I'd like us to build a small tracked sprayer robot for vineyards. It's battery-driven, and the operator walks behind with a radio, out of the mist. The buyers are wine estates and spray contractors on steep plots. They do their own repairs with hand tools, so wear parts should come from any dealer. Plan on 50 a year.

It carries 230 kg of liquid and feeds the nozzles at 25 bar, at least 10 l/min in all. A fill should last 15 minutes or more. The operator must be able to shut off either side of the row and re-aim the spray as the canopy grows. Our tightest rows and headlands allow 1.35 m width, 1.55 m length and 1.4 m height over everything. It has to pass over 60 mm stones, press on the soil with no more than 25 kPa when full, and climb 30 % full at 3 km/h. Dry mass is 300 kg, because of the trailers they own. Use a 51.2 V supply; count on 2 kW average draw for two hours. It lives outdoors, gets wet and is hosed down, so IP64. A stop button or a lost radio link must halt it without relying on software, and a dead machine must still be towable.

Direct cost should stay under €12,000 each, with no more than €10,000 of tooling up front. We have laser cutting, a press brake, saws, CNC lathes and mills, MIG and TIG, and a powder coater next door. Outside we can get castings, forgings, rubber and plastic mouldings of most kinds, extrusions, springs, gears, ground parts and assembled boards. Tell me plainly where it falls short.

The designer's answer:

**1. What the slope asks of the tracks**

I estimate 342 kg dry, so 572 kg full, or 5,611 N. On 30 % the slope takes 5,611 × 0.287 = 1,610 N. Rolling at an assumed 10 % adds 538 N. Each track must therefore pull 1,074 N.

A stock rubber track, 180 mm wide with 60 mm pitch, suits a dealer's shelf. Thirteen teeth give a 124 mm pitch radius, so the climb needs 133 N·m at each sprocket. With 840 mm between sprocket and idler, the soil sees 5,611 / (2 × 0.18 × 0.84) = 18.6 kPa on average.

**2. Where 230 litres can go**

A tank low in the hull is tempting for balance. But at 642 mm inside width and about 250 mm height it would be 1.43 m long, with no room left for drives and battery. So the tank lies flat on top, over hull and tracks: 760 × 963 mm, 351 mm high above its supports. The 43 kg battery goes on the belly.

The tank stands in a cage of 20 mm square tube, which also carries pump and mast. Eight bolts hold this rig to the hull. The floor bars rest on angle runners at ±284 mm, so the 2,260 N of liquid bends each of six bars to only about 28 MPa.

**3. Two motors, laid lengthwise**

One motor per track steers by speed difference and saves a differential and steering brakes. An in-line set, with 216 mm of motor and brake plus about 100 mm of gearbox, would nearly fill the 321 mm half width. With one in place, the other could not move inward past the 30 mm hull rim to be lifted out. I therefore use a catalogue 40:1 right-angle reducer with the motor pointing forward.

- Torque: 4.8 N·m × 40 × 0.83 = 160 N·m, against 133 needed.
- Speed: 3,000 / 40 = 75 rpm, × 780 mm = 3.5 km/h.
- Brake: 8 N·m × 40 = 320 N·m, against 100 needed to hold the slope.

The reducer reaches 72 mm below a sprocket axis only 150 mm high. Lowering the whole belly would waste clearance, so each reducer gets its own sump with a 5 mm skid floor, 70 mm above ground.

**4. Keeping track pull out of the gearbox**

A full brake stop pulls 320 / 0.124 = 2.58 kN in one run, and up to 5.2 kN on a wheel that both runs pull. The 42CrMo4 shaft runs in two 6207 bearings in its own housing. The outer one sees 5.2 × 96.5 / 45 = 11.2 kN, under its 15.3 kN static rating. Two ribs beside each drive stiffen the 4 mm hull side.

At the idler, a plain spring would yield under braking and let the track jump. The recoil spring is caged at 48 mm × 118 N/mm = 5.7 kN, so it moves only for a stone, by up to 25 mm. A separate M16 jack screw sets the tension over 60 mm.

**5. Pump and spray**

A bought three-plunger pump can be serviced anywhere. It wants about 945 rpm, and a V-belt on 63 and 200 mm pulleys gives that from a 3,000 rpm motor. A gearmotor would do it too, but a belt is the cheaper spare. The pump sits above the tank, away from the electrics.

Eight swivel nozzles sit on an 18 mm stainless arch. A plug at its crown parts left from right, each side with its own cock. At 25 bar a 1 mm tip sees 70.7 m/s, so eight pass 8 × 0.785 mm² × 70.7 m/s × 0.5 = 13 l/min. The surplus stirs the tank through a 4 mm jet.

**6. A sealed hull with hard-wired stops**

Controllers, contactor and branch fuses share one aluminium plate, and a fan stirs the closed hull's air. Vents would cool better but admit spray.

Both stop buttons are in series with the supply of the contactor coil and the brakes, so no program can hold them on. A lost radio link is different: the receiver reports to the control board, whose program must then switch them off. Two pull handles on the nose release the brakes by Bowden cable for towing. The main, charge and converter fuses are changed from outside.

**7. Making fifty a year within the tooling limit**

Stamped or cast hull parts would use up the €10,000, so the shape comes from cutting and bending.

- Hull, rails, brackets: laser-cut S235, with S355 for the track rails; few folds, then MIG and powder coat. Clamped faces are masked.
- Cage, pump frame, mast: sawn square tube with plain mitres; sleeves where bolts pass through.
- Hubs, rollers, housings: turned C45, bearing seats held close.
- Sprockets: laser-cut 450 HB wear plate, bolted on as spares.
- Tank: rotationally moulded HDPE. Its mould costs far less than a blow mould, and it needs generous corner radii.
- Arch: rolled and TIG-welded stainless.
- Bought: tracks, motors, reducers, battery, pump, valve, filter, nozzles.

**8. Order of assembly and service**

1. Weld and coat hull, side frames, cage, pump frame and mast.
2. Fit the nose and console parts; lower the geared motors into the sumps; insert the shaft cartridges from outside; fit hubs and sprockets.
3. Bolt on the side frames, fit the tracks, tension them.
4. Fit electrics and battery; wire and test; close the deck.
5. Bolt on the cage. Clip the outlet hose to the tank on the bench, then lower the tank in.
6. Add valve, filter, pump set, belt, mast, arch and hoses.
7. Run on water, set the regulator, try every stop.

The pump motor's leads follow a rear cage post into sealed glands. The antenna cable follows the front of the cage.

**9. Check against the brief**

- Liquid, 230 kg: **missed** by a little. The tank holds about 233 litres, but the filler ring reaches 20 mm down and traps some 7 litres of air, so about 226 go in. The tank must be 10 mm taller, which adds 0.69 m² × 10 mm = 6.9 litres, and the pump frame must rise with it. That leaves only 226 + 6.9 − 230 = 2.9 litres over, so the first moulded tank must be filled to check it.
- 25 bar and 10 l/min: 13 l/min calculated; to be tested.
- Fifteen minutes a fill: 226 / 13 = 17 min; to be tested with the flow.
- Either side alone, and re-aiming: met by hand, with cocks at the pump and a spanner.
- Width 1.35 m: met at 1.19 m, including the suction hose.
- Length 1.55 m: met at 1.37 m. Height 1.4 m: met at 1.24 m.
- Stones, 60 mm: met on firm ground, with 70 mm under the sumps; tracks that sink by 10 mm use up the spare.
- Soil, 25 kPa: 18.6 kPa on average on level ground, with the estimated mass; to be confirmed by weighing.
- 30 % at 3 km/h: met by calculation for straight climbing at 10 % rolling resistance; to be tested on soft soil, where 20 % would already need more than the rated torque.
- Dry mass 300 kg: **missed**. Hull 70, running gear 101, drives 53, battery 43, tank and frames 40, pump and arch 26, electrics 9: 342 kg. I see no cheap way to lose 42 kg, and the changes here add some: what may the trailers carry?
- Two hours from 51.2 V: 5,120 Wh / 2,000 W = 2.6 h, met at that draw. Steady climbing draws more.
- IP64 and heat in the closed hull: to be tested.
- Stop buttons without software: met by the wiring.
- Lost radio link without software: **missed**; that stop runs through the control board's program. It needs a receiver whose fail-safe relay opens with the link, in series with the stop buttons.
- Towing when dead: to be tested.
- Wear parts from any dealer: met for tracks, bearings, seals, belt and nozzles; **missed** for sprockets, idlers and rollers, which are our own. Wheel bearings are pressed in, so changing them takes more than hand tools. Spare wheels must come with bearings fitted; may they and the sprockets come from us alone?
- Cost and tooling: not costed. Cut-and-bent sheet, common tube, catalogue drives and one rotational mould serve them.

**Weak spots I accept for now**

- A turn on the full slope, at an assumed side friction of 0.5, adds 0.5 × 5,375 × 0.84 / (4 × 0.87) = 649 N on one track, so it needs (1,074 + 649) × 0.124 = 214 N·m. The motors peak at 300, but the reducer is rated 200, and the brake can put 320 through it. The reducer's maker must approve those peaks, or a stronger one that fits the same sump must go in, as a deeper sump would cost ground clearance: a gear that breaks takes the brake with it.
- A stone that uses all 25 mm of recoil raises the pull to 73 × 118 = 8.6 kN. That puts 8.6 × 96.5 / 45 = 18.4 kN on the outer drive bearing, above its static rating, and may dent it.
- The suction hose loops 144 mm beyond the right track, the spray and return hoses over 50 mm, and all can catch shoots. Elbow tails must bring them inside: torn off, they spill spray.
- The belt has no guard; it needs one before sale.
- The brake handles stand outside the bumper's span, so a post can strike them. The bumper must be widened to cover them.
- Both stop buttons are at the rear. A third must go on the nose, in series.
- Branch fuses and battery lie under the deck, so the rig must come off first.
- The pump frame's first mode is estimated at 21 Hz against the crank's 16. The taller tank lengthens the frame's posts from 148 to 158 mm, which can lower it to 21 × (148 / 158)^1.5 = 19 Hz; to be tested at that height.

The model that follows doesn't have these changes yet. I can't release it without the taller tank, the relay, a proven reducer, the third button, the wider bumper, the rerouted hoses and the belt guard, nor before you have answered on the trailers and the spares.

design.py (build123d, millimetres) builds the pieces and their assembly, and ends with product, the parts list, where each made piece names the folder of its shop programs. Its other words: bodies: what moves as one, the first standing still; joins: how the copies of a body hold; joints: a tree, each at 0 in the pose drawn; stops: copies that meet at the end of a range; couples: gears, screws, belts and cables; followers: pushed along until they touch; rolls: how it runs on the floor; springs: their two ends; cables: drawn only; order: each copy with the way it comes from, and how far; show: about six seconds of the product at work; along: threaded on before the wire is fixed; carries: the load of its use; yearly: how many are made in a year; spec: the ratings, loads, sizes and flows of such a product; drives: what moves each axis; tools: tool points with their payload; tolerances: datums, sizes and fits that matter, by piece. Part 1 of 5:

FILE: design.py
"""Tracked vineyard sprayer robot. x to the right, y forward, z up; the origin is on the floor under the sprocket axis."""
import math

from build123d import *


SIDES = (-1, 1)  # left, right
UPRIGHT = (Align.CENTER, Align.CENTER, Align.MIN)
HANGING = (Align.CENTER, Align.CENTER, Align.MAX)
CLEAR = {3: 3.2, 4: 4.5, 5: 5.5, 6: 6.6, 8: 9, 10: 11, 12: 13.5, 16: 17.5}  # clearance hole for each screw size
PITCH = {3: 0.5, 4: 0.7, 5: 0.8, 6: 1, 8: 1.25, 10: 1.5, 12: 1.75, 16: 2}
LEAD_IN, CHAMFER = 0.5, 1
TIGHT = 0.02  # interference of bearing seats and keys


def sin(degrees):
    return math.sin(math.radians(degrees))


def cos(degrees):
    return math.cos(math.radians(degrees))


def tan(degrees):
    return math.tan(math.radians(degrees))


def grid(xs, ys):
    return [(x, y) for x in xs for y in ys]


def corners(x, y):
    return grid((-x, x), (-y, y))


def bolt_circle(diameter, count, start=0):
    return [(diameter / 2 * cos(start + 360 * k / count), diameter / 2 * sin(start + 360 * k / count)) for k in range(count)]


# ---- Track: stock size 180 x 60 x 41
TRACK_X, TRACK_W = 870 / 2, 180
AXLE_Z, WHEELBASE = 150, 840
TRACK_PITCH, TEETH = 60, 13
PITCH_R = TRACK_PITCH * TEETH / (2 * math.pi)
LINKS = 2 * WHEELBASE // TRACK_PITCH + TEETH
RUN_R, CARCASS_T = 112, 20  # the track's inner face lies on this radius
WINDOW_W, WINDOW_L, CORE_T = 24, 38, 10
HORN_X, HORN_W, HORN_H = 19.5, 13, 20  # guide horns
LUG = [(14, -2), (48, -2), (90, -24), (90, 2), (55, 23), (14, 23)]

# ---- Hull
HULL_X, SIDE_T, SHELL_T, SHELL_R = 325, 4, 2.5, 3
INSIDE_X = HULL_X - SIDE_T
BELLY_Z, HULL_TOP = 120, 390
FLOOR_Z = BELLY_Z + SHELL_T
REAR_Y, CONSOLE_Z, CONSOLE_ANGLE = -196, 300, 50
CONSOLE_TOP_Y = REAR_Y + (HULL_TOP - CONSOLE_Z) / tan(CONSOLE_ANGLE)
CONSOLE = Plane((0, REAR_Y, CONSOLE_Z), x_dir=(1, 0, 0), z_dir=(0, -sin(CONSOLE_ANGLE), cos(CONSOLE_ANGLE)))
REAR = Plane((0, REAR_Y, 0), x_dir=(1, 0, 0), z_dir=(0, -1, 0))
NOSE_Y, NOSE_Z, NOSE_ANGLE = 1070, 260, 60
NOSE_L = (HULL_TOP - NOSE_Z) / sin(NOSE_ANGLE)
NOSE_TOP_Y = NOSE_Y - NOSE_L * cos(NOSE_ANGLE)
NOSE = Plane((0, NOSE_Y, NOSE_Z), x_dir=(-1, 0, 0), z_dir=(0, sin(NOSE_ANGLE), cos(NOSE_ANGLE)))
CHIN_Y = NOSE_Y - (NOSE_Z - BELLY_Z)  # the belly rises at 45 degrees
SUMP_X, SUMP_Z, SUMP_Y = 180, 70, 84  # a sump beside each track takes the reducer
SUMP_T, SUMP_PLUG_X = 5, 50  # its floor is a skid plate, with a flush drain plug
SUMP_TOP_Y = SUMP_Y + BELLY_Z - SUMP_Z
SUMP = [(-SUMP_TOP_Y, BELLY_Z), (-SUMP_Y, SUMP_Z), (SUMP_Y, SUMP_Z), (SUMP_TOP_Y, BELLY_Z)]
MEMBER, RIVET_NUT = dict(w=40, h=80, wall=2, r=4), (9, 15)  # cross members and their M6 rivet nuts
MEMBER_YS, REAR_MEMBER_Y, REAR_MEMBER_L = (390, 700), -40, 260
MEMBER_TOP = FLOOR_Z + MEMBER["h"]
RIM_W, RIM_T = 30, 8
RIB_T, RIB_Y, RIB_ZS = 6, 76, (SUMP_Z + SUMP_T, HULL_TOP - RIM_T)  # a rib each side of a drive takes the track's pull
RIM_X = INSIDE_X - RIM_W / 2
RIM_YS = (CONSOLE_TOP_Y + SHELL_T * sin(CONSOLE_ANGLE) + RIM_W / 2, NOSE_TOP_Y - SHELL_T * sin(NOSE_ANGLE) - RIM_W / 2)
RIM_MID = sum(RIM_YS) / 2
DECK_T, DECK_R, DECK_X, DECK_YS = 3, 4, 332, (-122, 997)
GASKET_T, GASKET_FITTED, GASKET_SPACER = 3, 2, 16  # the screws clamp on spacers, which set the squeeze
DECK_Z = HULL_TOP + GASKET_FITTED + DECK_T
SKIRT_ANGLE, SKIRT_MIN = 68, 18
SKIRT = [(-168, 108), (20, 72), (740, SKIRT_MIN)]  # lower edge: y, and depth down the slope
END_SCREW_XS, SIDE_SCREW_YS = [RIM_X * k / 3 for k in range(-3, 4)], (0, 490)
DECK_SCREWS = grid(END_SCREW_XS, RIM_YS) + grid((-RIM_X, RIM_X), SIDE_SCREW_YS)
EYE_X, EYE_T, EYE_HOLE, EYE_AT = 225, 8, 26, (18, -42)  # towing and lashing eyes; their sizes run from the nose's edge
EYE_EDGE, EYE_GRIP = [(0, 46), (58, 46), (58, -20), (36, -70), (-10, -70)], (24, 90)  # and how far it lies on nose and chin
BUMPER, BUMPER_AT = dict(w=30, h=30, wall=2, r=4), (36, 22)  # stands ahead of all that is on the nose

# ---- Console, tail light and nose fittings
STOP_PLACES, STOP_HOLE, STOP_TRAVEL = grid((-270, 270), [62]), 22.3, 4  # IEC 60947-5-1 mounting hole
COLLAR_D, COLLAR_T = 86, 2
BOX_AT, BOX_L, BOX_W, BOX_H, BOX_T = (0, 73), 160, 78, 45, 1.5
BOX = CONSOLE.location * Pos(*BOX_AT)
LID_L, LID_W, LID_T, PILLAR_H, BOX_GASKET_T = 176, 96, 2, 45, 2
LID_Z = BOX_T + PILLAR_H
PILLARS, BOX_GLAND = corners(68, 27), (42, 0)
GAUGE_CUTOUT = (20, 54)
LEAD_GLANDS, GLAND_HOLE = [(-134, 52), (-108, 52)], 12.3
LIGHT_Z, LIGHT_X, LIGHT_W = 247, 280, 12
LIGHT_MID, LIGHT_FORK = (192, 22), (17, 28, 5)  # the fork's reach, height and width
LENS_T, LENS_GAP = 3, 1.5  # a bead of sealant all round lets the lens grow
LAMP_L, LAMP_W, LAMP_H, LAMP_FLANGE, LAMP_T = 530, 41, 18, 21, 1.5
LIGHT_STUDS = corners(170, 34)
ISOLATOR_AT, SOCKET_AT, COAX_AT, BREATHER_AT = (160, 75), (-160, 75), (-235, 115), (235, 115)
PANEL_HOLE, PANEL_SCREWS = 52, corners(27, 27)
FUSE_BOX_AT, FUSE_BOX, FUSE_BOX_RIM, FUSE_BOX_SCREWS = (0, 75), (168, 84, 30), 12, corners(108, 44)  # the fuses are changed from outside
FUSE_LID, FUSE_LID_SCREWS = (194, 96, 3), grid((-89, 89), [0])
FUSES = {"main": (50, 20, 68), "converter": (0, 12, 48), "charge": (-50, 12, 48)}  # place, width, length
RELEASE_X, RELEASE_V, RELEASE_SWING, RELEASE_ARM = 280, 65, 9, 76  # a pull handle on the nose frees each brake through a Bowden cable
RELEASE_PULL = round(RELEASE_ARM * sin(RELEASE_SWING))
RELEASE_PLACES = [(-s * RELEASE_X, RELEASE_V) for s in SIDES]

# ---- Track drive
GEAR_RATIO, REDUCER_X, REDUCER_W, REDUCER_HALF, INPUT_Z, INPUT_Y = 40, 239, 104, 72, 63, 100
MOTOR_FLANGE, MOTOR_FLANGE_T, MOTOR_SCREWS, MOTOR_PILOT = 130, 12, corners(52, 52), 110
DRIVE_MOTOR_D, DRIVE_MOTOR_L, BRAKE_D, BRAKE_L, BRAKE_PIVOT, BRAKE_LUG = 120, 160, 104, 56, 24, 45
SPIGOT_D, SPIGOT_L, FLANGE_D, FLANGE_T, HOUSING_D, HOUSING_L = 80, 9, 140, 12, 86, 83
HOUSING_SCREWS, HOUSING_BORE, SPIGOT_FIT, REDUCER_FLANGE_T = bolt_circle(116, 4, 45), 62, SPIGOT_D - 0.05, 15
DRIVE_BEARING = (35, 72, 17)  # 6207 C3: tight on the shaft (m5), a slide fit in the housing (H7)
HOUSING_SEAT, HUB_BORE, HUB_KEYWAY = DRIVE_BEARING[1] + 0.02, DRIVE_BEARING[0] + 0.03, DRIVE_BEARING[0] / 2 + 3.3
BEARING_ZS = (5, 50)  # along the shaft, from the hull's side
CIRCLIP_Z, CIRCLIP_T, CIRCLIP_GROOVE = BEARING_ZS[1] + DRIVE_BEARING[2], 2.5, (75, 2.65)  # DIN 472
SEAL, SEAL_Z, SEAL_OVERSIZE, HUB_NOSE = (55, 72, 8), 75, 0.2, (46, 2)  # the hub's nose bears on the inner ring alone
SHAFT_FROM, SHAFT_STEP, SHAFT_TO, SHAFT_D, SHAFT_COLLAR = -138, -6, 122, 28, 42
REDUCER_KEY, REDUCER_KEY_Z = (8, 7, 70, 4), -86  # DIN 6885: width, height, length, depth in the shaft
HUB_KEY, HUB_KEY_Z = (10, 8, 45, 5), 96
KEYWAYS = [(SHAFT_D, REDUCER_KEY, REDUCER_KEY_Z), (DRIVE_BEARING[0], HUB_KEY, HUB_KEY_Z)]
SHAFT_FIT, SHAFT_SEAT, SHAFT_COLLAR_ZS = SHAFT_D - 0.04, DRIVE_BEARING[0] + 0.015, (BEARING_ZS[0] + DRIVE_BEARING[2], BEARING_ZS[1] - 0.2)
SPROCKET_T, TOOTH_R, TOOTH_ROOT, TOOTH_TIP = 20, 141, 28, 18
SPROCKET_Z = TRACK_X - HULL_X - SPROCKET_T / 2
HUB_FLANGE, HUB_FLANGE_T, HUB_PILOT, HUB_END = 110, 12, 60, SHAFT_TO + 1
HUB_FLANGE_Z, SPROCKET_BOLTS, END_WASHER = SPROCKET_Z - HUB_FLANGE_T, bolt_circle(86, 6), (50, 6)
BOLT_DEPTH = 27  # of the M12 threads in shafts and axles

# ---- Side frame, rollers and tensioner
RAIL_T, RAIL_GAP, RAIL_TOP = 6, 104, 205
RAIL_U = RAIL_GAP / 2
RAIL_FOOT, AXLE_SLOT = 58, 20.3  # the roller axles bear on the ends of slots that open downward
RAIL_EDGE = [(245, RAIL_FOOT), (315, RAIL_FOOT), (350, 90), (450, 90), (485, RAIL_FOOT), (555, RAIL_FOOT), (600, 95), (860, 95), (895, 125), (895, 175), (865, RAIL_TOP)]
INNER_TAIL = [(295, RAIL_TOP), (245, 130)]
OUTER_TAIL = [(-20, RAIL_TOP), (-20, 188), (60, 188), (85, 95), (205, 95)]
PLATE_Y, ROLLER_STEP, ROLLER_D = 400, 120, 80
ROLLER_YS = (PLATE_Y - ROLLER_STEP, PLATE_Y + ROLLER_STEP)
ROLLER_Z = AXLE_Z - RUN_R + ROLLER_D / 2  # the axle bolts stand higher in the plate's legs, so that the rollers clear the guide horns
PLATE_STUD_ZS, PLATE_STUD_L, PLATE_STUD_HOLE = (110, 184), 30, 12
PLATE_EDGE = [(88, 80), (102, 46), (140, 46), (152, 120), (152, 196), (55, 250)]  # one half
PLATE_WINDOW, PLATE_WINDOW_Z, PLATE_BAR = (160, 104), 152, 15
WHEEL_BEARING, WHEEL_SEAL = (20, 47, 14), (28, 47, 7)  # 6204-2RS, behind a double-lip seal that runs on the spacer
WHEEL_SEAT, WHEEL_FLOAT = WHEEL_BEARING[1] - TIGHT, 0.6  # one bearing meets its shoulder, the other the axle's collar first: the bolts never load the balls
ROLLER_W, ROLLER_CHAMFER, ROLLER_BORE, WHEEL_BORE, WHEEL_RELIEF = 101, 2, 28, 40, 1
ROLLER_FLANK = [(ROLLER_D, 27.5), (36, 24.5)]  # diameter and half width of the groove for the guide horns
SPACER, SPACER_BORE, AXLE_COLLAR, AXLE_SEAT, AXLE_HOLE = (WHEEL_SEAL[0], 9), WHEEL_BEARING[0] + 0.1, 26, WHEEL_BEARING[0] - 0.01, 12.5
AXLE_SHORT = 0.4  # the bolts clamp the inner rings, not the axle's ends; all faces in the clamp are masked from the powder
FORK_T, FORK_GAP, FORK_H, FORK_BASE_H, FORK_Y, FORK_TIP = 6, 90, 56, 80, 670, 868
ROLLER_AXLE_L, IDLER_AXLE_L = RAIL_GAP + 2 * (RAIL_T - AXLE_SHORT), FORK_GAP - AXLE_SHORT
IDLER_T, IDLER_HUB, IDLER_FLANGE, IDLER_BOLTS = 20, 62, (100, 10), bolt_circle(82, 4, 45)
IDLER_WINDOW_RS, IDLER_SPOKE, IDLER_SPOKES = (52, 97), 16, 6
TAKE_UP, SLOT_W, SLOT_SPARE, BUSH_D, BUSH_L, BUSH_FLANGE = 60, 23, 15, 22, 8, (32, 3)
GUIDE_T, GUIDE_YS, GUIDE_SLOT, GUIDE_SLOT_Y, GUIDE_PLAY = 5, (570, 790), 48, 665, 1  # two plates guide the fork and box the frame at the front outrigger
GUIDE_U = FORK_BASE_H / 2 + GUIDE_PLAY
# The spring is caged on its rod at 5.7 kN, over the 5.2 kN that a brake's 320 N m puts on the idler
SPRING_D, SPRING_WIRE, SPRING_COILS, SPRING_FREE, SPRING_L, RECOIL = 72, 13, 12, 292, 244, 25
FORK_BASE_T, SEAT_T = 10, 6
SPRING_Y = FORK_Y - SPRING_L
ROD_HEAD, ROD_D, ROD_NOSE, ROD_SOCKET = (50, 15), 42, 24, (17, 12)
ROD_Y, ROD_BODY_L = SPRING_Y - SEAT_T - ROD_HEAD[1], SEAT_T + SPRING_L - RECOIL
ROD_L = FORK_Y + FORK_BASE_T - ROD_Y
JACK_D, JACK_L, WEB_Y, WEB_T, WEB_H = 16, 130, 310, 15, 76
RATCHET_WINDOW, SPANNER_WINDOW = (202, 84, 80), (345, 28, 76)  # y, width, height: the way to the jack screw's head, and to its lock nut
SKID_T, SKID_TOP = 8, AXLE_Z + RUN_R - 1  # carries the upper run clear of the roller plate
SKID_EDGE = [(20, -87), (20, -32), (45, -15), (115, -18), (115, -10), (90, 0), (-25, 0), (-50, -10), (-50, -18), (-20, -28), (-20, -87)]  # from the web's middle and the skid's top
OUTRIGGER, OUTRIGGER_Z = dict(w=60, h=60, wall=4, r=8), 170
PAD, PAD_BOLTS = (124, 92, 12), corners(45, 30)
OUTRIGGER_L = TRACK_X - RAIL_U - RAIL_T - HULL_X - PAD[2]

# ---- Battery and electrics
BATTERY, BATTERY_Y, BATTERY_PAD_T = (520, 260, 220), sum(MEMBER_YS) / 2, 3
BATTERY_Z = FLOOR_Z + BATTERY_PAD_T
BATTERY_TOP = BATTERY_Z + BATTERY[2]
BATTERY_POLES, BATTERY_SOCKET = [(-100, 95), (100, -95)], (0, -95)  # plus, minus; management board
STRAP_X, STRAP_W, STRAP_T, STRAP_R, STRAP_FOOT = 215, 30, 3, 4, 34
BATTERY_PAD_L, STRAP_PAD_T, STRAP_PAD_FITTED = BATTERY[1] - 20, 10, 7
STRAP_Y, STRAP_H = (MEMBER_YS[1] - MEMBER_YS[0]) / 2 - 3, BATTERY_TOP + STRAP_PAD_FITTED - MEMBER_TOP  # the strap squeezes its pad
BATTERY_STOP, BATTERY_STOP_L = dict(w=30, h=30, wall=3), 160
HEAT_W, HEAT_YS, HEAT_T, HEAT_SCREW_X = 340, (-87, 408), 6, 110
HEAT_Z = MEMBER_TOP + HEAT_T
HEAT_SCREWS = grid((-HEAT_SCREW_X, HEAT_SCREW_X), (REAR_MEMBER_Y, MEMBER_YS[0]))
CONTROLLER, CONTROLLER_XS, CONTROLLER_Y = (105, 170, 50), (-112, 112, 0), 285  # left, right, pump
CONTROLLER_SCREWS, CONTROLLER_STUDS = corners(45, 77), [(-25, -45), (25, -45), (-30, 40), (0, 40), (30, 40)]
FOOT_T = 5
CONTACTOR_AT, PLUS_BAR_AT, MINUS_BAR_AT, CONVERTER_AT, RECEIVER_AT = (0, 130), (-110, 150), (110, 150), (-118, 45), (118, 45)
CONTACTOR_EARS, BUSBAR_EARS, CONVERTER_EARS, RECEIVER_EARS = (36, 0), (50, 0), (0, 45), (0, 45)
BUSBAR_STUDS = (-33, -11, 11, 33)
FAN, FAN_AT, FAN_EARS = (120, 25), (0, -68), (70, 0)  # drives the sealed hull's air over controllers and motors, and back along the aluminium deck and the sides
BOARD, BOARD_AT, BOARD_HOLES, BOARD_PILLAR = (110, 80, 1.6), (0, 10), corners(50, 35), 10
BOARD_Z = HEAT_Z + BOARD_PILLAR
BOARD_PLUGS = {"supply": (-49, -12), "stops": (-49, 14), "contactor": (-28, 34), "left brake": (-9, 34), "right brake": (10, 34), "light": (29, 34), "can": (49, -17.5), "receiver": (49, 12)}


def ears(at, ear):
    return [(at[0] + s * ear[0], at[1] + s * ear[1]) for s in SIDES]


UNIT_SCREWS = [(x + u, CONTROLLER_Y + v) for x in CONTROLLER_XS for u, v in CONTROLLER_SCREWS]
UNIT_SCREWS += ears(CONTACTOR_AT, CONTACTOR_EARS) + ears(PLUS_BAR_AT, BUSBAR_EARS) + ears(MINUS_BAR_AT, BUSBAR_EARS) + ears(CONVERTER_AT, CONVERTER_EARS) + ears(RECEIVER_AT, RECEIVER_EARS) + ears(FAN_AT, FAN_EARS)
MEMBER_SCREWS = [(x, y, HEAT_T) for x, y in HEAT_SCREWS] + [(x, BATTERY_Y + y, STRAP_T) for x, y in corners(STRAP_X, STRAP_Y)]  # and what each clamps
SADDLE_H, SADDLE_YS, STOP_SADDLE_X = 9, (420, 700), 150
TIE_ROOM, TIE_ZS, COAX_TIE_ZS, COAX_TIE_YS = 10, (700, 760), (490, 600), (840, 680)
BOARD_SCREWS = [(BOARD_AT[0] + x, BOARD_AT[1] + y) for x, y in BOARD_HOLES]

# ---- Cage, pump frame and mast; sizes run to the middle of the tubes
TUBE = 20
SQUARE = dict(w=TUBE, h=TUBE, wall=2, r=3)
CAGE_SQUARE = dict(SQUARE, wall=1.5)  # rails and short posts
RUNNER, RUNNER_L, RUNNER_HOLE, RUNNER_GAUGE = dict(w=40, h=40, wall=4), 344, 10, 24  # its bolts face outward, so that the rig lifts off in one
CAGE_X, CAGE_Y, CAGE_SIDE, CAGE_END, CAGE_ANGLE = 400, 490, 800, 510, 35
CAGE_CORNER = (CAGE_X - CAGE_END / 2) / cos(CAGE_ANGLE)
CAGE_HALF = CAGE_SIDE / 2 + CAGE_CORNER * sin(CAGE_ANGLE)
CAGE_REAR_Y, BEAM_Y = CAGE_Y - CAGE_HALF, CAGE_Y - CAGE_SIDE / 2
CAGE_Z, POST_L, TALL_POST_L, BLOCK_T = DECK_Z + RUNNER["h"] + TUBE / 2, 180, 148, 12
RAIL_Z = CAGE_Z + POST_L + TUBE
FRAME_Z = RAIL_Z + TALL_POST_L + BLOCK_T + TUBE
POSTS = grid((-CAGE_X, CAGE_X), [BEAM_Y + CAGE_SIDE * k / 5 for k in range(6)]) + grid([CAGE_END * (k / 3 - 0.5) for k in range(4)], (CAGE_REAR_Y, CAGE_Y + CAGE_HALF))
FRONT_BAR_Y = 305  # a post under its right end lifts the pump frame's first mode to 21 Hz, clear of the crank's 16
TALL_POSTS = [(-CAGE_X, BEAM_Y), (CAGE_X, BEAM_Y), (-CAGE_END / 2, CAGE_REAR_Y), (CAGE_END / 2, CAGE_REAR_Y), (CAGE_X, FRONT_BAR_Y)]
ANTENNA_POST, ANTENNA_PLATE, ANTENNA_REACH = (CAGE_X, BEAM_Y + CAGE_SIDE * 3 / 5), (44, 72, 2.5), 36  # the antenna stands above the liquid
ANTENNA_Z = RAIL_Z + TUBE / 2 + POST_L + ANTENNA_PLATE[2]
FLOOR_BAR_STEP = 152
FLOOR_BAR_YS = [CAGE_Y + FLOOR_BAR_STEP * (k - 2.5) for k in range(6)]
RUNNER_YS = (FLOOR_BAR_YS[1], FLOOR_BAR_YS[4])  # the tank's outlet passes between the runners
RUNNER_BOLT_YS = [y + s * FLOOR_BAR_STEP / 2 for y, s in grid(RUNNER_YS, SIDES)]
RUNNER_BOLTS = grid((-RIM_X, RIM_X), RUNNER_BOLT_YS)
MAST_X, MAST_Y, MAST_TOP, MAST_TIE_Y, OVERHANG = 138, -205, 1088, -120, 20
MAST_FOOT = CAGE_Z - OVERHANG
LOWER_ARM_L = CAGE_REAR_Y - MAST_Y - TUBE - BLOCK_T
UPPER_ARM_L = LOWER_ARM_L - TUBE
ARCH_BAR_X, ARCH_STUB_L = 320, 40
SLEEVE_D, SLEEVE_WALL, SLEEVE_HOLE = 13, 1.5, 13.25  # welded in where a bolt passes through a tube
BED_X, BED_Y, BED, BEARER_X = 262, 230, (180, 130, 4), 30
FRONT_BAR_XS = (-BED_X - BEARER_X - OVERHANG, CAGE_X + OVERHANG)
TIE_XS = (MAST_X, BED_X - BEARER_X)
BED_Z = FRAME_Z + TUBE / 2 + BED[2]
FEET, FOOT_SLOT, MOTOR_FOOT, MOTOR_FOOT_HOLE = corners(62.5, 50), 24, (75, 12), 10  # IEC 60072 frame 80
BELT_JACK_Y, BELT_JACK_L = BED_Y + 25, 55  # a screw pushes the motor's foot to tension the belt

# ---- Tank
TANK_GAP, TANK_H, TANK_WALL, TANK_PAD_T = 10, 343, 5, 3
TANK_CORNER_R, TANK_TOP_R, TANK_FOOT_R = 70, 40, 25
TANK_PANEL, TANK_RISE, TANK_RAMP = (560, 770), 8, 30
TANK_Z = CAGE_Z + TUBE / 2 + TANK_PAD_T
TANK_X = CAGE_X - TUBE / 2 - TANK_GAP
TANK_TOP = TANK_Z + TANK_H + TANK_RISE
FILLER_Y, FILLER_D, FILLER_RING_T, FILLER_FLANGE, LID_DEPTH, LID_VENT = 720, 200, 6, 246, 19, 8
VENT_BALL, VENT_BORE, VENT_H, VENT_WALL = 16, 18, 20, 2  # a caged ball floats up and shuts the vent when liquid reaches the lid
WELL_X, WELL, WELL_R, WELL_DEPTH, WELL_BLEND = 30, (480, 120), 45, 24, 12  # a sump across the floor, between two floor bars
PORT_D, PORT_FLANGE, BOSS_H = 27, (50, 3), 15  # fittings are spin-welded from outside
OUTLET_AT, OUTLET_NECK = Vector(215, CAGE_Y, TANK_Z - WELL_DEPTH), 20  # in the sump's floor
JET_AT, JET_D, JET_ELBOW = Vector(TANK_X, 650, 510), 4, (47, 18)  # the 7 l/min that return leave the agitator at 9 m/s, along the floor
BRACKET, BRACKET_DROP, BRACKET_SCREWS, BRACKET_HOLE = (106, 64, 4), 30, grid((-44, 44), [-20]), 30  # one for the valve, one for the filter
BRACKET_X = CAGE_X + TUBE / 2 + BRACKET[2]
UNIT_REACH, VALVE_HALF, VALVE_PLUG, VALVE_NECK, FILTER_PORT, FILTER_NECK = 44, 30, 36, 20, 70, 20
VALVE_AT = Vector(BRACKET_X + UNIT_REACH, CAGE_Y, CAGE_Z - BRACKET_DROP)
FILTER_AT = Vector(VALVE_AT.X, CAGE_Y - FILTER_PORT, RAIL_Z + BRACKET_DROP)
OUTLET_DROP = OUTLET_AT.Z - VALVE_AT.Z
HOSE_EYE, HOSE_EYE_Y, HOSE_EYE_Z, HOSE_TIE_Y = (30, 34, 20), 1030, 270, 790  # bore, outside, length; the drain hose hangs through it, ahead of the track
DRAIN_Z, DRAIN_END = CAGE_Z - 24, Vector(HULL_X + HOSE_EYE[1] / 2, HOSE_EYE_Y, 180)

# ---- Pump drive: A-section V-belt, ISO 4183 grooves
MOTOR_H, MOTOR_D, MOTOR_SHAFT, MOTOR_KEY, SHOULDER_Y = 80, 156, 19, 6, 100
PUMP_OFFSET, PUMP_H, CRANK_D = 6, 97, 24
MOTOR_AT = Vector(-BED_X, BED_Y, BED_Z + MOTOR_H)
PUMP_AT = Vector(BED_X + PUMP_OFFSET, BED_Y, BED_Z + PUMP_H)
MOTOR_PULLEY, PUMP_PULLEY = 63, 200  # datum diameters
BELT_W, BELT_H, BELT_OVER, GROOVE_DEPTH, GROOVE_ANGLE = 13, 8, 3, 12, 38
BELT_DATUM_W, MOTOR_GROOVE_ANGLE = 11, 34  # ISO 4183, for datum diameters up to 118
MOTOR_GROOVE_W = BELT_DATUM_W + 2 * BELT_OVER * tan(MOTOR_GROOVE_ANGLE / 2)
PULLEY_HUB, PULLEY_HUB_L, PULLEY_W, PULLEY_BORE = 44, 16, 20, MOTOR_SHAFT + 0.02
GROOVE_Z = PULLEY_HUB_L + PULLEY_W / 2
MANIFOLD_X, MANIFOLD_Z, REGULATOR_Y = 137, 55, -56
OUTLET_YS, OUTLET_X, INLET, BYPASS_Z, TAIL_X = (-5, 45), 203, (20, -28), 84, 166

# ---- Arch, nozzles and hoses
ARCH_R, ARCH_Z, ARCH_FOOT, ARCH_D, ARCH_WALL = 385, 808, 668, 18, 2
ARCH_SLEEVE, ARCH_SLEEVE_Z = (18.25, 24, 50), 752  # bore, outside, length
LUG_T, LUG_X, LUG_BOLT_XS = 8, ARCH_R - ARCH_SLEEVE[1] / 2, (262, 296)
ARCH_LUG = [(-125, -10), (-60, -10), (0, -70), (0, -26), (-36, 10), (-125, 10)]  # from the arch's sleeve, level with the arch bar
ARCH_Y = MAST_Y + 1.5 * TUBE + LUG_T / 2
NOZZLE_ANGLES = (162, 142, 121, 96, 84, 62, 42, 23)
NOZZLE_AIMS = (176, 174, 172, 72, 25, 80, 70, 66)  # each is swivelled to the canopy, clear of its neighbours
ARCH_PLUG, ARCH_SPIGOT = 4, (13.8, 3)  # a plug at the crown parts left from right, each with its cock
BOW_R = ARCH_R - ARCH_PLUG / 2
NOZZLE_PLACES = [(math.copysign(ARCH_PLUG / 2, cos(a)) + BOW_R * cos(a), ARCH_Z + BOW_R * sin(a)) for a in NOZZLE_ANGLES]
G14, G14_PITCH, G14_CORE = 13.16, 1.337, 11.8  # ISO 228 G1/4
G12, G12_PITCH, G12_L = 20.96, 1.814, 12  # ISO 228 G1/2
SOCKET_FROM, SOCKET_NECK, SOCKET_BODY, SOCKET_BORE, SOCKET_HOLE = 5.5, (10, 7.5), (18, 20), 6, 10.2
SOCKET_TOP, SOCKET_THREAD_L, SOCKET_DRILLED = SOCKET_FROM + SOCKET_NECK[1] + SOCKET_BODY[1], 11, 14
NOZZLE_STEM, NOZZLE_SEAL_T, NOZZLE_TIP = 11, 1.5, 1  # eight tips pass 13 l/min at 25 bar; the rest returns through the agitator
ELBOW_DROP, ELBOW_NECK, TAIL_L = 10, 15, 28
UNION_NUT, UNION_BEND, UNION_DROP = (24, 17), 32, 14  # each spray hose is crimped on the bench to two G1/2 swivel unions
SPRAY_HOSE, PALE_HOSE = (10, 17), (19, 25)  # bore, outside
FEED_Z = ARCH_FOOT - ELBOW_DROP
# Each hose's way: its run straight out from the first tail, the corners between, and its run straight into the last tail.
LEFT_HOSE_WAY = [60, (572, 60, 900), (535, -65, 690), (488, -112, 520), (385, -146, 385), (150, -165, 482), (-120, -178, 574), 18]
RIGHT_HOSE_WAY = [80, (585, 110, 870), (478, -10, 755), (380, -35, 545), 66]
RETURN_HOSE_WAY = [50, (578, 192, 890), (535, 205, 775), (440, 250, 716), 158]
SUCTION_HOSE_WAY = [115, (655, 300, 800), 150]
DRAIN_HOSE_WAY = [80, (CAGE_X, HOSE_TIE_Y - 70, DRAIN_Z), (CAGE_X, HOSE_TIE_Y + 75, DRAIN_Z), DRAIN_Z - DRAIN_END.Z - TAIL_L - 2]


# ---- Sketch helpers

def outline(points, plane=Plane.XY, radius=0):
    with BuildSketch(plane) as sketch:
        Polygon(*points, align=None)
        if radius:
            fillet(sketch.vertices(), radius)
    return sketch.sketch


def steps(z, *rows, plane=Plane.XZ):
    """Half section of a turned shape: from height z upward, one (diameter, length) a step."""
    points = [(0, z)]
    for d, length in rows:
        points += [(d / 2, z), (d / 2, z + length)]
        z += length
    return outline(points + [(0, z)], plane)


def blind_thread(d, depth, z, way):
    """Half section of a tapped hole with its drill's point, which runs from height z up (1) or down (-1)."""
    core, drilled = (d - PITCH[d]) / 2, depth + 3 * PITCH[d]
    return outline([(r, z + way * h) for r, h in [(0, 0), (d / 2, 0), (d / 2, depth), (core, depth), (core, drilled), (0, drilled + core / tan(59))]], Plane.XZ)


def rims(builder, *circles):
    """The round edges at these (diameter, height)."""
    return [e for e in builder.edges().filter_by(GeomType.CIRCLE) if any(abs(2 * e.radius - d) < 0.01 and (e.arc_center - Vector(0, 0, z)).length < 0.01 for d, z in circles)]


def beside(points, distance, closed=False):
    """The line that runs at this distance to the left of the points."""
    points = [Vector(p) for p in points]
    normals = [Vector(0, 0, 1).cross(b - a).normalized() for a, b in zip(points, points[1:] + points[:1] * closed)]
    pairs = zip(normals[-1:] + normals, normals) if closed else zip(normals[:1] + normals, normals + normals[-1:])
    return [p + (a + b) * distance / (1 + a.dot(b)) for p, (a, b) in zip(points, pairs)]


def bent_strip(points, thickness, radius, plane):
    """Section of bent sheet that lies to the left of the points."""
    points, inner = [Vector(p) for p in points], beside(points, thickness)
    with BuildSketch(plane) as sketch:
        Polygon(*points, *inner[::-1], align=None)
        for k in range(1, len(points) - 1):
            turns_left = (points[k] - points[k - 1]).cross(points[k + 1] - points[k]).Z > 0
            for corner, outside in ((points[k], turns_left), (inner[k], not turns_left)):
                fillet(sketch.vertices().sort_by_distance(corner)[0], radius + thickness * outside)
    return sketch.sketch


def discs(places, diameter, plane=Plane.XY):
    with BuildSketch(plane) as sketch:
        with Locations(*places):
            Circle(diameter / 2)
    return sketch.sketch


def keyed_bore(diameter, width, top, plane=Plane.XY):
    """A bore with a keyway toward +x."""
    with BuildSketch(plane) as sketch:
        Circle(diameter / 2)
        Rectangle(top, width, align=(Align.MIN, Align.CENTER))
    return sketch.sketch


def sawn_tube(length, section=SQUARE, mitres=(0, 0), holes=(), top_holes=()):
    """Box section along x. Mitres shorten its +y side; holes (x, d) go through along z, top holes (x, y, d) through the top wall."""
    w, h, wall, r = section.values()
    with BuildPart() as tube:
        with BuildSketch(Plane.YZ):
            RectangleRounded(w, h, r)
            RectangleRounded(w - 2 * wall, h - 2 * wall, r - wall, mode=Mode.SUBTRACT)
        extrude(amount=length / 2 + w, both=True)
        ends = [(-length / 2 + y * tan(mitres[0]), y) for y in (w, -w)] + [(length / 2 - y * tan(mitres[1]), y) for y in (-w, w)]
        extrude(outline(ends), amount=h, both=True, mode=Mode.INTERSECT)
        for x, d in holes:
            extrude(discs([(x, 0)], d), amount=h, both=True, mode=Mode.SUBTRACT)
        for x, y, d in top_holes:
            extrude(discs([(x, y)], d), amount=h, mode=Mode.SUBTRACT)
    return tube.part


def sawn_angle(length, section, holes=()):
    """Angle section along x, heel on the axis, with holes (x, y, d) in its level leg."""
    w, h, wall = section.values()
    with BuildPart() as angle:
        extrude(outline([(0, 0), (w, 0), (w, wall), (wall, wall), (wall, h), (0, h)], Plane.YZ), amount=length / 2, both=True)
        for x, y, d in holes:
            extrude(discs([(x, y)], d), amount=wall, mode=Mode.SUBTRACT)
    return angle.part


def rim_bar(length, holes):
    with BuildPart() as bar:
        Box(length, RIM_W, RIM_T, align=HANGING)
        with Locations(*grid(holes, [0])):
            Hole(8 / 2)  # M8
    return bar.part


def ring(bore, outside, width):
    with BuildPart() as part:
        Cylinder(outside / 2, width, align=UPRIGHT)
        Hole(bore / 2)
    return part.part


# ---- Hull

def make_hull_side():
    with BuildPart() as side:
        with BuildSketch(Plane.YZ):
            Polygon((REAR_Y, BELLY_Z), *SUMP, (CHIN_Y, BELLY_Z), (NOSE_Y, NOSE_Z), (NOSE_TOP_Y, HULL_TOP), (CONSOLE_TOP_Y, HULL_TOP), (REAR_Y, CONSOLE_Z), align=None)
            with Locations((0, AXLE_Z)):
                Circle((SPIGOT_D + 0.6) / 2, mode=Mode.SUBTRACT)
                with Locations(*HOUSING_SCREWS):
                    Circle(CLEAR[10] / 2, mode=Mode.SUBTRACT)
            with Locations(*grid(MEMBER_YS, [OUTRIGGER_Z])), Locations(*PAD_BOLTS):
                Circle(CLEAR[12] / 2, mode=Mode.SUBTRACT)
        extrude(amount=SIDE_T / 2, both=True)
    return side.part


def make_belly_plate():
    with BuildPart() as belly:
        short = SHELL_T * sin(45)  # stops under the nose plate
        extrude(bent_strip([(REAR_Y, BELLY_Z), (CHIN_Y, BELLY_Z), (NOSE_Y - short, NOSE_Z - short)], SHELL_T, SHELL_R, Plane.YZ), amount=INSIDE_X, both=True)
        with Locations(*[(s * INSIDE_X, 0, BELLY_Z) for s in SIDES]):
            Box(2 * (INSIDE_X - SUMP_X), 2 * SUMP_TOP_Y, 4 * SHELL_T, mode=Mode.SUBTRACT)
    return belly.part


def make_sump():
    with BuildPart() as sump:
        extrude(bent_strip(SUMP, SUMP_T, SUMP_T, Plane.YZ), amount=(INSIDE_X - SUMP_X) / 2, both=True)
        with Locations((SUMP_PLUG_X, 0, SUMP_Z + SUMP_T)):
            Hole(10 / 2)  # M10
    return sump.part


def make_sump_cheek():
    with BuildPart() as cheek:
        extrude(outline(SUMP, Plane.YZ), amount=SHELL_T / 2, both=True)
    return cheek.part


def light_shape(margin=0):
    """The tail light's bar, with its wide middle and forked ends."""
    reach, height, width = LIGHT_FORK
    with BuildSketch() as shape:
        Rectangle(2 * (LIGHT_X + margin), LIGHT_W + 2 * margin)
        RectangleRounded(LIGHT_MID[0] + 2 * margin, LIGHT_MID[1] + 2 * margin, 2)
        for x, y in corners(1, 1):
            with Locations((x * (LIGHT_X - width / 2 + reach / 2), y * height / 2)):
                SlotCenterToCenter(math.hypot(reach, height), width + 2 * margin, rotation=x * y * math.degrees(math.atan2(height, reach)))
    return shape.sketch


def make_rear_plate():
    with BuildPart() as plate:
        extrude(bent_strip([(CONSOLE_TOP_Y, HULL_TOP), (REAR_Y, CONSOLE_Z), (REAR_Y, FLOOR_Z)], SHELL_T, SHELL_R, Plane.YZ), amount=INSIDE_X, both=True)
        with BuildSketch(REAR.shift_origin((0, REAR_Y, LIGHT_Z))):
            add(light_shape(LENS_GAP))
            with Locations(*LIGHT_STUDS):
                Circle(5 / 2)
        extrude(amount=-SHELL_T, mode=Mode.SUBTRACT)
        with BuildSketch(CONSOLE):
            with Locations(*STOP_PLACES):
                Circle(STOP_HOLE / 2)
            with Locations(*LEAD_GLANDS):
                Circle(GLAND_HOLE / 2)
            with Locations(BOX_AT):
                with Locations(*PILLARS):
                    Circle(CLEAR[4] / 2)
                with Locations(BOX_GLAND):
                    Circle(GLAND_HOLE / 2)
        extrude(amount=-SHELL_T, mode=Mode.SUBTRACT)
    return plate.part


def make_nose_plate():
    with BuildPart() as plate:
        with BuildSketch():
            Rectangle(2 * INSIDE_X, NOSE_L, align=(Align.CENTER, Align.MIN))
            with Locations(ISOLATOR_AT, SOCKET_AT):
                Circle(PANEL_HOLE / 2, mode=Mode.SUBTRACT)
                with Locations(*PANEL_SCREWS):
                    Circle(CLEAR[5] / 2, mode=Mode.SUBTRACT)
            with Locations(FUSE_BOX_AT):
                RectangleRounded(FUSE_BOX[0] + 2, FUSE_BOX[1] + 2, 6, mode=Mode.SUBTRACT)
                with Locations(*FUSE_BOX_SCREWS):
                    Circle(CLEAR[5] / 2, mode=Mode.SUBTRACT)
            with Locations(COAX_AT, BREATHER_AT, *RELEASE_PLACES):
                Circle(GLAND_HOLE / 2, mode=Mode.SUBTRACT)
        extrude(amount=-SHELL_T)
    return plate.part


def make_towing_eye():
    on_nose, on_chin = EYE_GRIP
    with BuildPart() as eye:
        with BuildSketch(Plane.YZ) as side:
            Polygon((-on_chin * cos(45), -on_chin * sin(45)), *EYE_EDGE[::-1], (-on_nose * cos(NOSE_ANGLE), on_nose * sin(NOSE_ANGLE)), (0, 0), align=None)
            fillet([v for v in side.vertices() if v.X > EYE_AT[0]], 8)
            with Locations(EYE_AT):
                Circle(EYE_HOLE / 2, mode=Mode.SUBTRACT)
            with Locations(BUMPER_AT):  # vents the bumper
                Circle(EYE_T / 2, mode=Mode.SUBTRACT)
        extrude(amount=EYE_T / 2, both=True)
    return eye.part


def make_bumper():
    return sawn_tube(2 * EYE_X - EYE_T, BUMPER)


def make_hose_eye():
    return ring(*HOSE_EYE)


def cross_member(length, middle):
    return sawn_tube(length, MEMBER, top_holes=[(x, y - middle, RIVET_NUT[0]) for x, y, _ in MEMBER_SCREWS if abs(y - middle) < MEMBER["w"] / 2])


def make_middle_cross_member():
    return cross_member(2 * INSIDE_X, MEMBER_YS[0])


def make_front_cross_member():
    return cross_member(2 * INSIDE_X, MEMBER_YS[1])


def make_rear_cross_member():
    return cross_member(REAR_MEMBER_L, REAR_MEMBER_Y)


def make_rivet_nut():
    diameter, length = RIVET_NUT
    with BuildPart() as nut:  # flush head
        Cylinder(diameter / 2, length, align=HANGING)
        Hole(6 / 2)
        Hole(CLEAR[6] / 2, length / 3)
    return nut.part


def make_hull_rib():
    with BuildPart() as rib:
        Box(RIM_W, RIB_T, RIB_ZS[1] - RIB_ZS[0], align=UPRIGHT)
    return rib.part


def make_battery_stop():
    return sawn_angle(BATTERY_STOP_L, BATTERY_STOP)


def make_side_rim():
    return rim_bar(RIM_YS[1] - RIM_YS[0] - RIM_W, [y - RIM_MID for y in (*SIDE_SCREW_YS, *RUNNER_BOLT_YS)])


def make_end_rim():
    return rim_bar(2 * INSIDE_X, END_SCREW_XS)


def make_deck_gasket():
    length = RIM_YS[1] - RIM_YS[0]
    with BuildPart() as gasket:
        with BuildSketch():
            with Locations((0, RIM_MID)):
                RectangleRounded(2 * RIM_X + RIM_W, length + RIM_W, 5)
                RectangleRounded(2 * RIM_X - RIM_W, length - RIM_W, 5, mode=Mode.SUBTRACT)
            with Locations(*DECK_SCREWS, *RUNNER_BOLTS):
                Circle((GASKET_SPACER + 0.5) / 2, mode=Mode.SUBTRACT)
        extrude(amount=GASKET_T)
    return gasket.part


def make_gasket_spacer():
    return ring(CLEAR[8], GASKET_SPACER, GASKET_FITTED)


def make_deck():
    hem = (DECK_X + SKIRT_MIN * cos(SKIRT_ANGLE), -SKIRT_MIN * sin(SKIRT_ANGLE))
    slope = Plane((DECK_X, 0, 0), x_dir=(0, 1, 0), z_dir=(-sin(SKIRT_ANGLE), 0, -cos(SKIRT_ANGLE)))
    with BuildPart() as deck:
        extrude(bent_strip([hem, (DECK_X, 0), (-DECK_X, 0), (-hem[0], hem[1])], DECK_T, DECK_R, Plane.XZ.offset(-DECK_YS[1])), amount=DECK_YS[1] - DECK_YS[0])
        with BuildSketch(slope) as side:
            Polygon((DECK_YS[0], SKIRT_MIN), *SKIRT, align=None)
            fillet(side.vertices().sort_by(Axis.X)[0], 5)
        skirt = extrude(amount=DECK_T)
        mirror(skirt, about=Plane.YZ)
        extrude(discs(DECK_SCREWS + RUNNER_BOLTS, CLEAR[8]), amount=-DECK_T, mode=Mode.SUBTRACT)
    return deck.part


# ---- Console, tail light and nose fittings

def make_light_lens():
    with BuildPart() as lens:
        extrude(light_shape(), amount=LENS_T)
    return lens.part


def make_lens_sealant():
    with BuildPart() as bead:
        extrude(light_shape(LENS_GAP), amount=SHELL_T)
        extrude(light_shape(), amount=SHELL_T, mode=Mode.SUBTRACT)
    return bead.part


def make_light_housing():
    half, tip = LAMP_W / 2, LAMP_W / 2 + LAMP_FLANGE
    inner, top = half - LAMP_T, LAMP_H - LAMP_T
    with BuildPart() as housing:
        extrude(bent_strip([(-tip, 0), (-inner, 0), (-inner, top), (inner, top), (inner, 0), (tip, 0)], LAMP_T, 2, Plane.YZ), amount=LAMP_L / 2, both=True)
        extrude(discs(LIGHT_STUDS, CLEAR[5] + 0.5), amount=LAMP_T, mode=Mode.SUBTRACT)
    return housing.part


def make_led_strip():
    with BuildPart() as strip:
        Box(LAMP_L - 10, 10, 2, align=HANGING)
        with Locations((0, 0, -2)), GridLocations(25, 1, 21, 1):
            Box(5, 5, 1.5, align=HANGING)
    return strip.part


def make_switch_box():
    bend = 2 * BOX_T
    with BuildPart() as box:
        for plane, across, along in ((Plane.YZ, BOX_W, BOX_L), (Plane.XZ, BOX_L, BOX_W)):
            extrude(bent_strip([(-across / 2, BOX_H), (-across / 2, 0), (across / 2, 0), (across / 2, BOX_H)], BOX_T, BOX_T, plane), amount=along / 2 - bend, both=True)
        with Locations(*[(0, s * (BOX_W - BOX_T) / 2, BOX_H) for s in SIDES]):  # the long walls close the corners, which are TIG-welded tight
            Box(BOX_L, BOX_T, BOX_H - bend - BOX_T, align=HANGING)
        extrude(discs(PILLARS, CLEAR[4]), amount=BOX_T, mode=Mode.SUBTRACT)
        extrude(discs([BOX_GLAND], GLAND_HOLE + 0.7), amount=BOX_T, mode=Mode.SUBTRACT)
    return box.part


def make_switch_box_gasket():
    with BuildPart() as gasket:
        with BuildSketch():
            RectangleRounded(BOX_L + 5, BOX_W + 5, 3)
            RectangleRounded(BOX_L - 9, BOX_W - 9, 2, mode=Mode.SUBTRACT)
        extrude(amount=-BOX_GASKET_T)
    return gasket.part


def make_switch_box_lid():
    with BuildPart() as lid:
        with BuildSketch():
            RectangleRounded(LID_L, LID_W, 3)
            Rectangle(*GAUGE_CUTOUT, mode=Mode.SUBTRACT)
            with Locations(*PILLARS):
                Circle(CLEAR[4] / 2, mode=Mode.SUBTRACT)
        extrude(amount=LID_T)
    return lid.part


def make_power_switch():
    width, length = (size - 0.4 for size in GAUGE_CUTOUT)
    with BuildPart() as switch:
        Box(width + 8, length + 10, 7, align=UPRIGHT)
        chamfer(switch.edges().group_by(Axis.Z)[-1], 1.5)
        Box(width, length, 22, align=HANGING)
        with Locations((0, 8, 7)), GridLocations(1, 8, 1, 5):  # the bars of the battery gauge
            Box(14, 5, 1, align=HANGING, mode=Mode.SUBTRACT)
        with Locations((0, -21, 7)):
            Cylinder(6, 2, align=UPRIGHT)
        for s in SIDES:  # snap barbs
            extrude(outline([(s * width / 2, -LID_T), (s * (width / 2 + 0.7), -LID_T), (s * width / 2, -LID_T - 6)], Plane.XZ), amount=12, both=True)
    return switch.part


def hex_pillar(d, flats, height, stud):
    with BuildPart() as pillar:
        with BuildSketch():
            RegularPolygon(flats / 2, 6, major_radius=False)
        extrude(amount=height)
        Cylinder(d / 2, stud, align=HANGING)
        with Locations((0, 0, height)):
            Hole(d / 2, 2.25 * d)
    return pillar.part


def make_stop_button():
    with BuildPart() as button:
        revolve(steps(-10, (15, 3), (10, 25), (28, 6), (40, 10)))
        fillet(rims(button, (40, 34)), 6)
    return button.part


def make_stop_barrel():
    with BuildPart() as barrel:
        revolve(steps(-20, (22, 20), (30, 18 - STOP_TRAVEL)))
        revolve(steps(-10 - STOP_TRAVEL, (15.2, 3 + STOP_TRAVEL), (10.2, 25)), mode=Mode.SUBTRACT)
    return barrel.part


def make_stop_collar():
    with BuildPart() as collar:
        revolve(outline([(STOP_HOLE / 2, 0), (COLLAR_D / 2, 0), (COLLAR_D / 2, 6), (COLLAR_D / 2 - 6, 15), (COLLAR_D / 2 - 10, 15), (COLLAR_D / 2 - 15, COLLAR_T), (STOP_HOLE / 2, COLLAR_T)], Plane.XZ))
    return collar.part


def make_stop_contact():
    with BuildPart() as block:
        Cylinder(15, 8, align=HANGING)
        with Locations((0, 0, -8)):
            Box(30, 40, 36, align=HANGING)
        Hole(22 / 2, 18)
    return block.part


def panel_unit(depth, *front):
    """A square-flanged unit for the nose plate, with a round body behind and round steps in front."""
    with BuildPart() as unit:
        with BuildSketch():
            RectangleRounded(68, 68, 6)
            with Locations(*PANEL_SCREWS):
                Circle(CLEAR[5] / 2, mode=Mode.SUBTRACT)
        extrude(amount=FOOT_T)
        revolve(steps(-depth, (PANEL_HOLE - 2, depth + FOOT_T), *front))
    return unit.part


def make_isolator():
    with BuildPart() as isolator:
        add(panel_unit(40, (52, 10)))
        with Locations((0, 0, FOOT_T + 10)):
            Box(12, 52, 16, align=UPRIGHT)
        with Locations((-13, 0, -40), (13, 0, -40)):
            Cylinder(5, 16, align=HANGING)
    return isolator.part


def make_charge_socket():
    return panel_unit(35, (44, 12), (50, 10))


FUSE_FLOOR, FUSE_POST_H, FUSE_T = 4 - FUSE_BOX[2], 11, 2


def fuse_studs(name):
    """Feed and load stud of this fuse, which pass through the back of the box."""
    u, _, length = FUSES[name]
    return [(u, s * (length / 2 - 8)) for s in SIDES]


FUSE_POSTS = [at for name in FUSES for at in fuse_studs(name)]


def make_fuse_box():
    length, width, depth = FUSE_BOX
    with BuildPart() as box:
        with BuildSketch():
            RectangleRounded(236, 108, 8)
            with Locations(*FUSE_BOX_SCREWS):
                Circle(CLEAR[5] / 2, mode=Mode.SUBTRACT)
        extrude(amount=FOOT_T)
        with BuildSketch():
            RectangleRounded(*FUSE_LID[:2], 8)
        extrude(amount=FUSE_BOX_RIM)
        with BuildSketch():
            RectangleRounded(length, width, 6)
        extrude(amount=-depth)
        with BuildSketch(Plane.XY.offset(FUSE_FLOOR)):
            RectangleRounded(length - 8, width - 8, 3)
        extrude(amount=depth + FUSE_BOX_RIM, mode=Mode.SUBTRACT)
        extrude(discs(FUSE_POSTS, 6, Plane.XY.offset(-depth - STUD_H)), amount=depth + STUD_H + FUSE_FLOOR + FUSE_POST_H)  # M6
        extrude(discs(FUSE_LID_SCREWS, 5, Plane.XY.offset(FUSE_BOX_RIM)), amount=1 - FUSE_BOX_RIM, mode=Mode.SUBTRACT)  # M5 brass inserts
    return box.part


def make_fuse_lid():
    with BuildPart() as lid:
        with BuildSketch():
            RectangleRounded(*FUSE_LID[:2], 8)
            with Locations(*FUSE_LID_SCREWS):
                Circle(CLEAR[5] / 2, mode=Mode.SUBTRACT)
        extrude(amount=FUSE_LID[2])
    return lid.part

def strip_fuse(name):
    _, width, length = FUSES[name]
    with BuildPart() as fuse:
        Box(width, length, FUSE_T, align=UPRIGHT)
        Box(width, length - 34, 10, align=UPRIGHT)
        with Locations(*[(0, v) for _, v in fuse_studs(name)]):
            Hole(CLEAR[6] / 2)
    return fuse.part


def make_release_barrel():
    with BuildPart() as barrel:
        revolve(steps(-34, (12, 34), (20, 8)))
        revolve(steps(-24, (6.2, 32)), mode=Mode.SUBTRACT)
        Hole(5.5 / 2)
    return barrel.part


def make_release_handle():
    with BuildPart() as handle:
        revolve(steps(-24, (6, 32), (14, 26)))
        extrude(discs([(0, 34)], 16, Plane.YZ), amount=30, both=True)
    return handle.part


def make_antenna():
    with BuildPart() as antenna:
        revolve(steps(-12, (12, 12), (44, 12), (20, 38)))
        fillet(rims(antenna, (44, 12), (20, 50)), 6)
    return antenna.part


def make_breather():
    with BuildPart() as breather:
        revolve(steps(-10, (12, 10), (19, 8)))
        revolve(steps(-10, (6, 15)), mode=Mode.SUBTRACT)
        with Locations((0, 0, 4)):
            Cylinder(1, 20, rotation=(0, 90, 0), mode=Mode.SUBTRACT)
    return breather.part


def make_gland():
    with BuildPart() as gland:
        with BuildSketch():
            RegularPolygon(7.5, 6, major_radius=False)
        extrude(amount=3.5)
        revolve(steps(-8, (12, 13.5), (16.7, 16.5)))
        chamfer(rims(gland, (16.7, 22)), 4, 2.3)
        Hole(6.5 / 2)
    return gland.part


# ---- Track drive; z runs outward along the shaft from the hull's side

def make_shaft_housing():
    with BuildPart() as housing:
        revolve(steps(-SPIGOT_L, (SPIGOT_FIT, SPIGOT_L), (FLANGE_D, FLANGE_T), (HOUSING_D, HOUSING_L - FLANGE_T)))
        revolve(steps(-SPIGOT_L, (HOUSING_BORE, SPIGOT_L + BEARING_ZS[0]), (HOUSING_SEAT, CIRCLIP_Z - BEARING_ZS[0]), CIRCLIP_GROOVE, (HOUSING_SEAT, HOUSING_L)), mode=Mode.SUBTRACT)
        chamfer(rims(housing, (HOUSING_SEAT, HOUSING_L), (HOUSING_D, HOUSING_L), (SPIGOT_FIT, -SPIGOT_L), (FLANGE_D, FLANGE_T), (FLANGE_D, 0)), CHAMFER)
        with Locations(*HOUSING_SCREWS):
            Hole(CLEAR[10] / 2)
    return housing.part


def make_drive_shaft():
    collar_from, collar_to = SHAFT_COLLAR_ZS
    with BuildPart() as shaft:
        revolve(steps(SHAFT_FROM, (SHAFT_FIT, SHAFT_STEP - SHAFT_FROM), (SHAFT_SEAT, collar_from - SHAFT_STEP), (SHAFT_COLLAR, collar_to - collar_from),
                      (SHAFT_SEAT, CIRCLIP_Z - collar_to), (DRIVE_BEARING[0], SHAFT_TO - CIRCLIP_Z)))
        chamfer(rims(shaft, (SHAFT_FIT, SHAFT_FROM), (SHAFT_SEAT, SHAFT_STEP), (DRIVE_BEARING[0], SHAFT_TO)), CHAMFER)
        revolve(blind_thread(12, BOLT_DEPTH, SHAFT_TO, -1), mode=Mode.SUBTRACT)
        for d, (key_w, _, key_l, depth), z in KEYWAYS:
            with BuildSketch(Plane((d / 2 - depth, 0, z), x_dir=(0, 0, 1), z_dir=(1, 0, 0))):
                SlotOverall(key_l, key_w - TIGHT)
            extrude(amount=depth, mode=Mode.SUBTRACT)
    return shaft.part


def parallel_key(width, height, length, _):
    with BuildPart() as key:
        with BuildSketch(Plane((0, 0, 0), x_dir=(0, 0, 1), z_dir=(1, 0, 0))):
            SlotOverall(length, width)
        extrude(amount=height)
    return key.part


BALL_ROW = ((DRIVE_BEARING[0] + DRIVE_BEARING[1]) / 4, 5.5)  # radius of the row, and of a ball


def make_drive_bearing_inner_ring():
    with BuildPart() as inner:
        add(ring(DRIVE_BEARING[0], 46.8, DRIVE_BEARING[2]))
        with Locations((0, 0, DRIVE_BEARING[2] / 2)):
            Torus(*BALL_ROW)
    return inner.part


def make_drive_bearing_outer_ring():
    with BuildPart() as outer:  # with its seals
        add(ring(47, *DRIVE_BEARING[1:]))
        with Locations((0, 0, DRIVE_BEARING[2] / 2)):
            Torus(BALL_ROW[0], BALL_ROW[1] + 0.05, mode=Mode.SUBTRACT)
    return outer.part


def make_sprocket_hub():
    with BuildPart() as hub:
        revolve(steps(CIRCLIP_Z, HUB_NOSE, (SEAL[0], HUB_FLANGE_Z - CIRCLIP_Z - HUB_NOSE[1]), (HUB_FLANGE, HUB_FLANGE_T), (HUB_PILOT, HUB_END - SPROCKET_Z)))
        Hole(HUB_BORE / 2)
        chamfer(rims(hub, (SEAL[0], CIRCLIP_Z + HUB_NOSE[1]), (HUB_PILOT, HUB_END), *grid([HUB_FLANGE], (HUB_FLANGE_Z, SPROCKET_Z)), *grid([HUB_BORE], (CIRCLIP_Z, HUB_END))), LEAD_IN)
        extrude(keyed_bore(HUB_BORE - 1, HUB_KEY[0], HUB_KEYWAY), amount=HUB_END, mode=Mode.SUBTRACT)
        with Locations(*SPROCKET_BOLTS):
            Hole(10 / 2)  # M10
    return hub.part
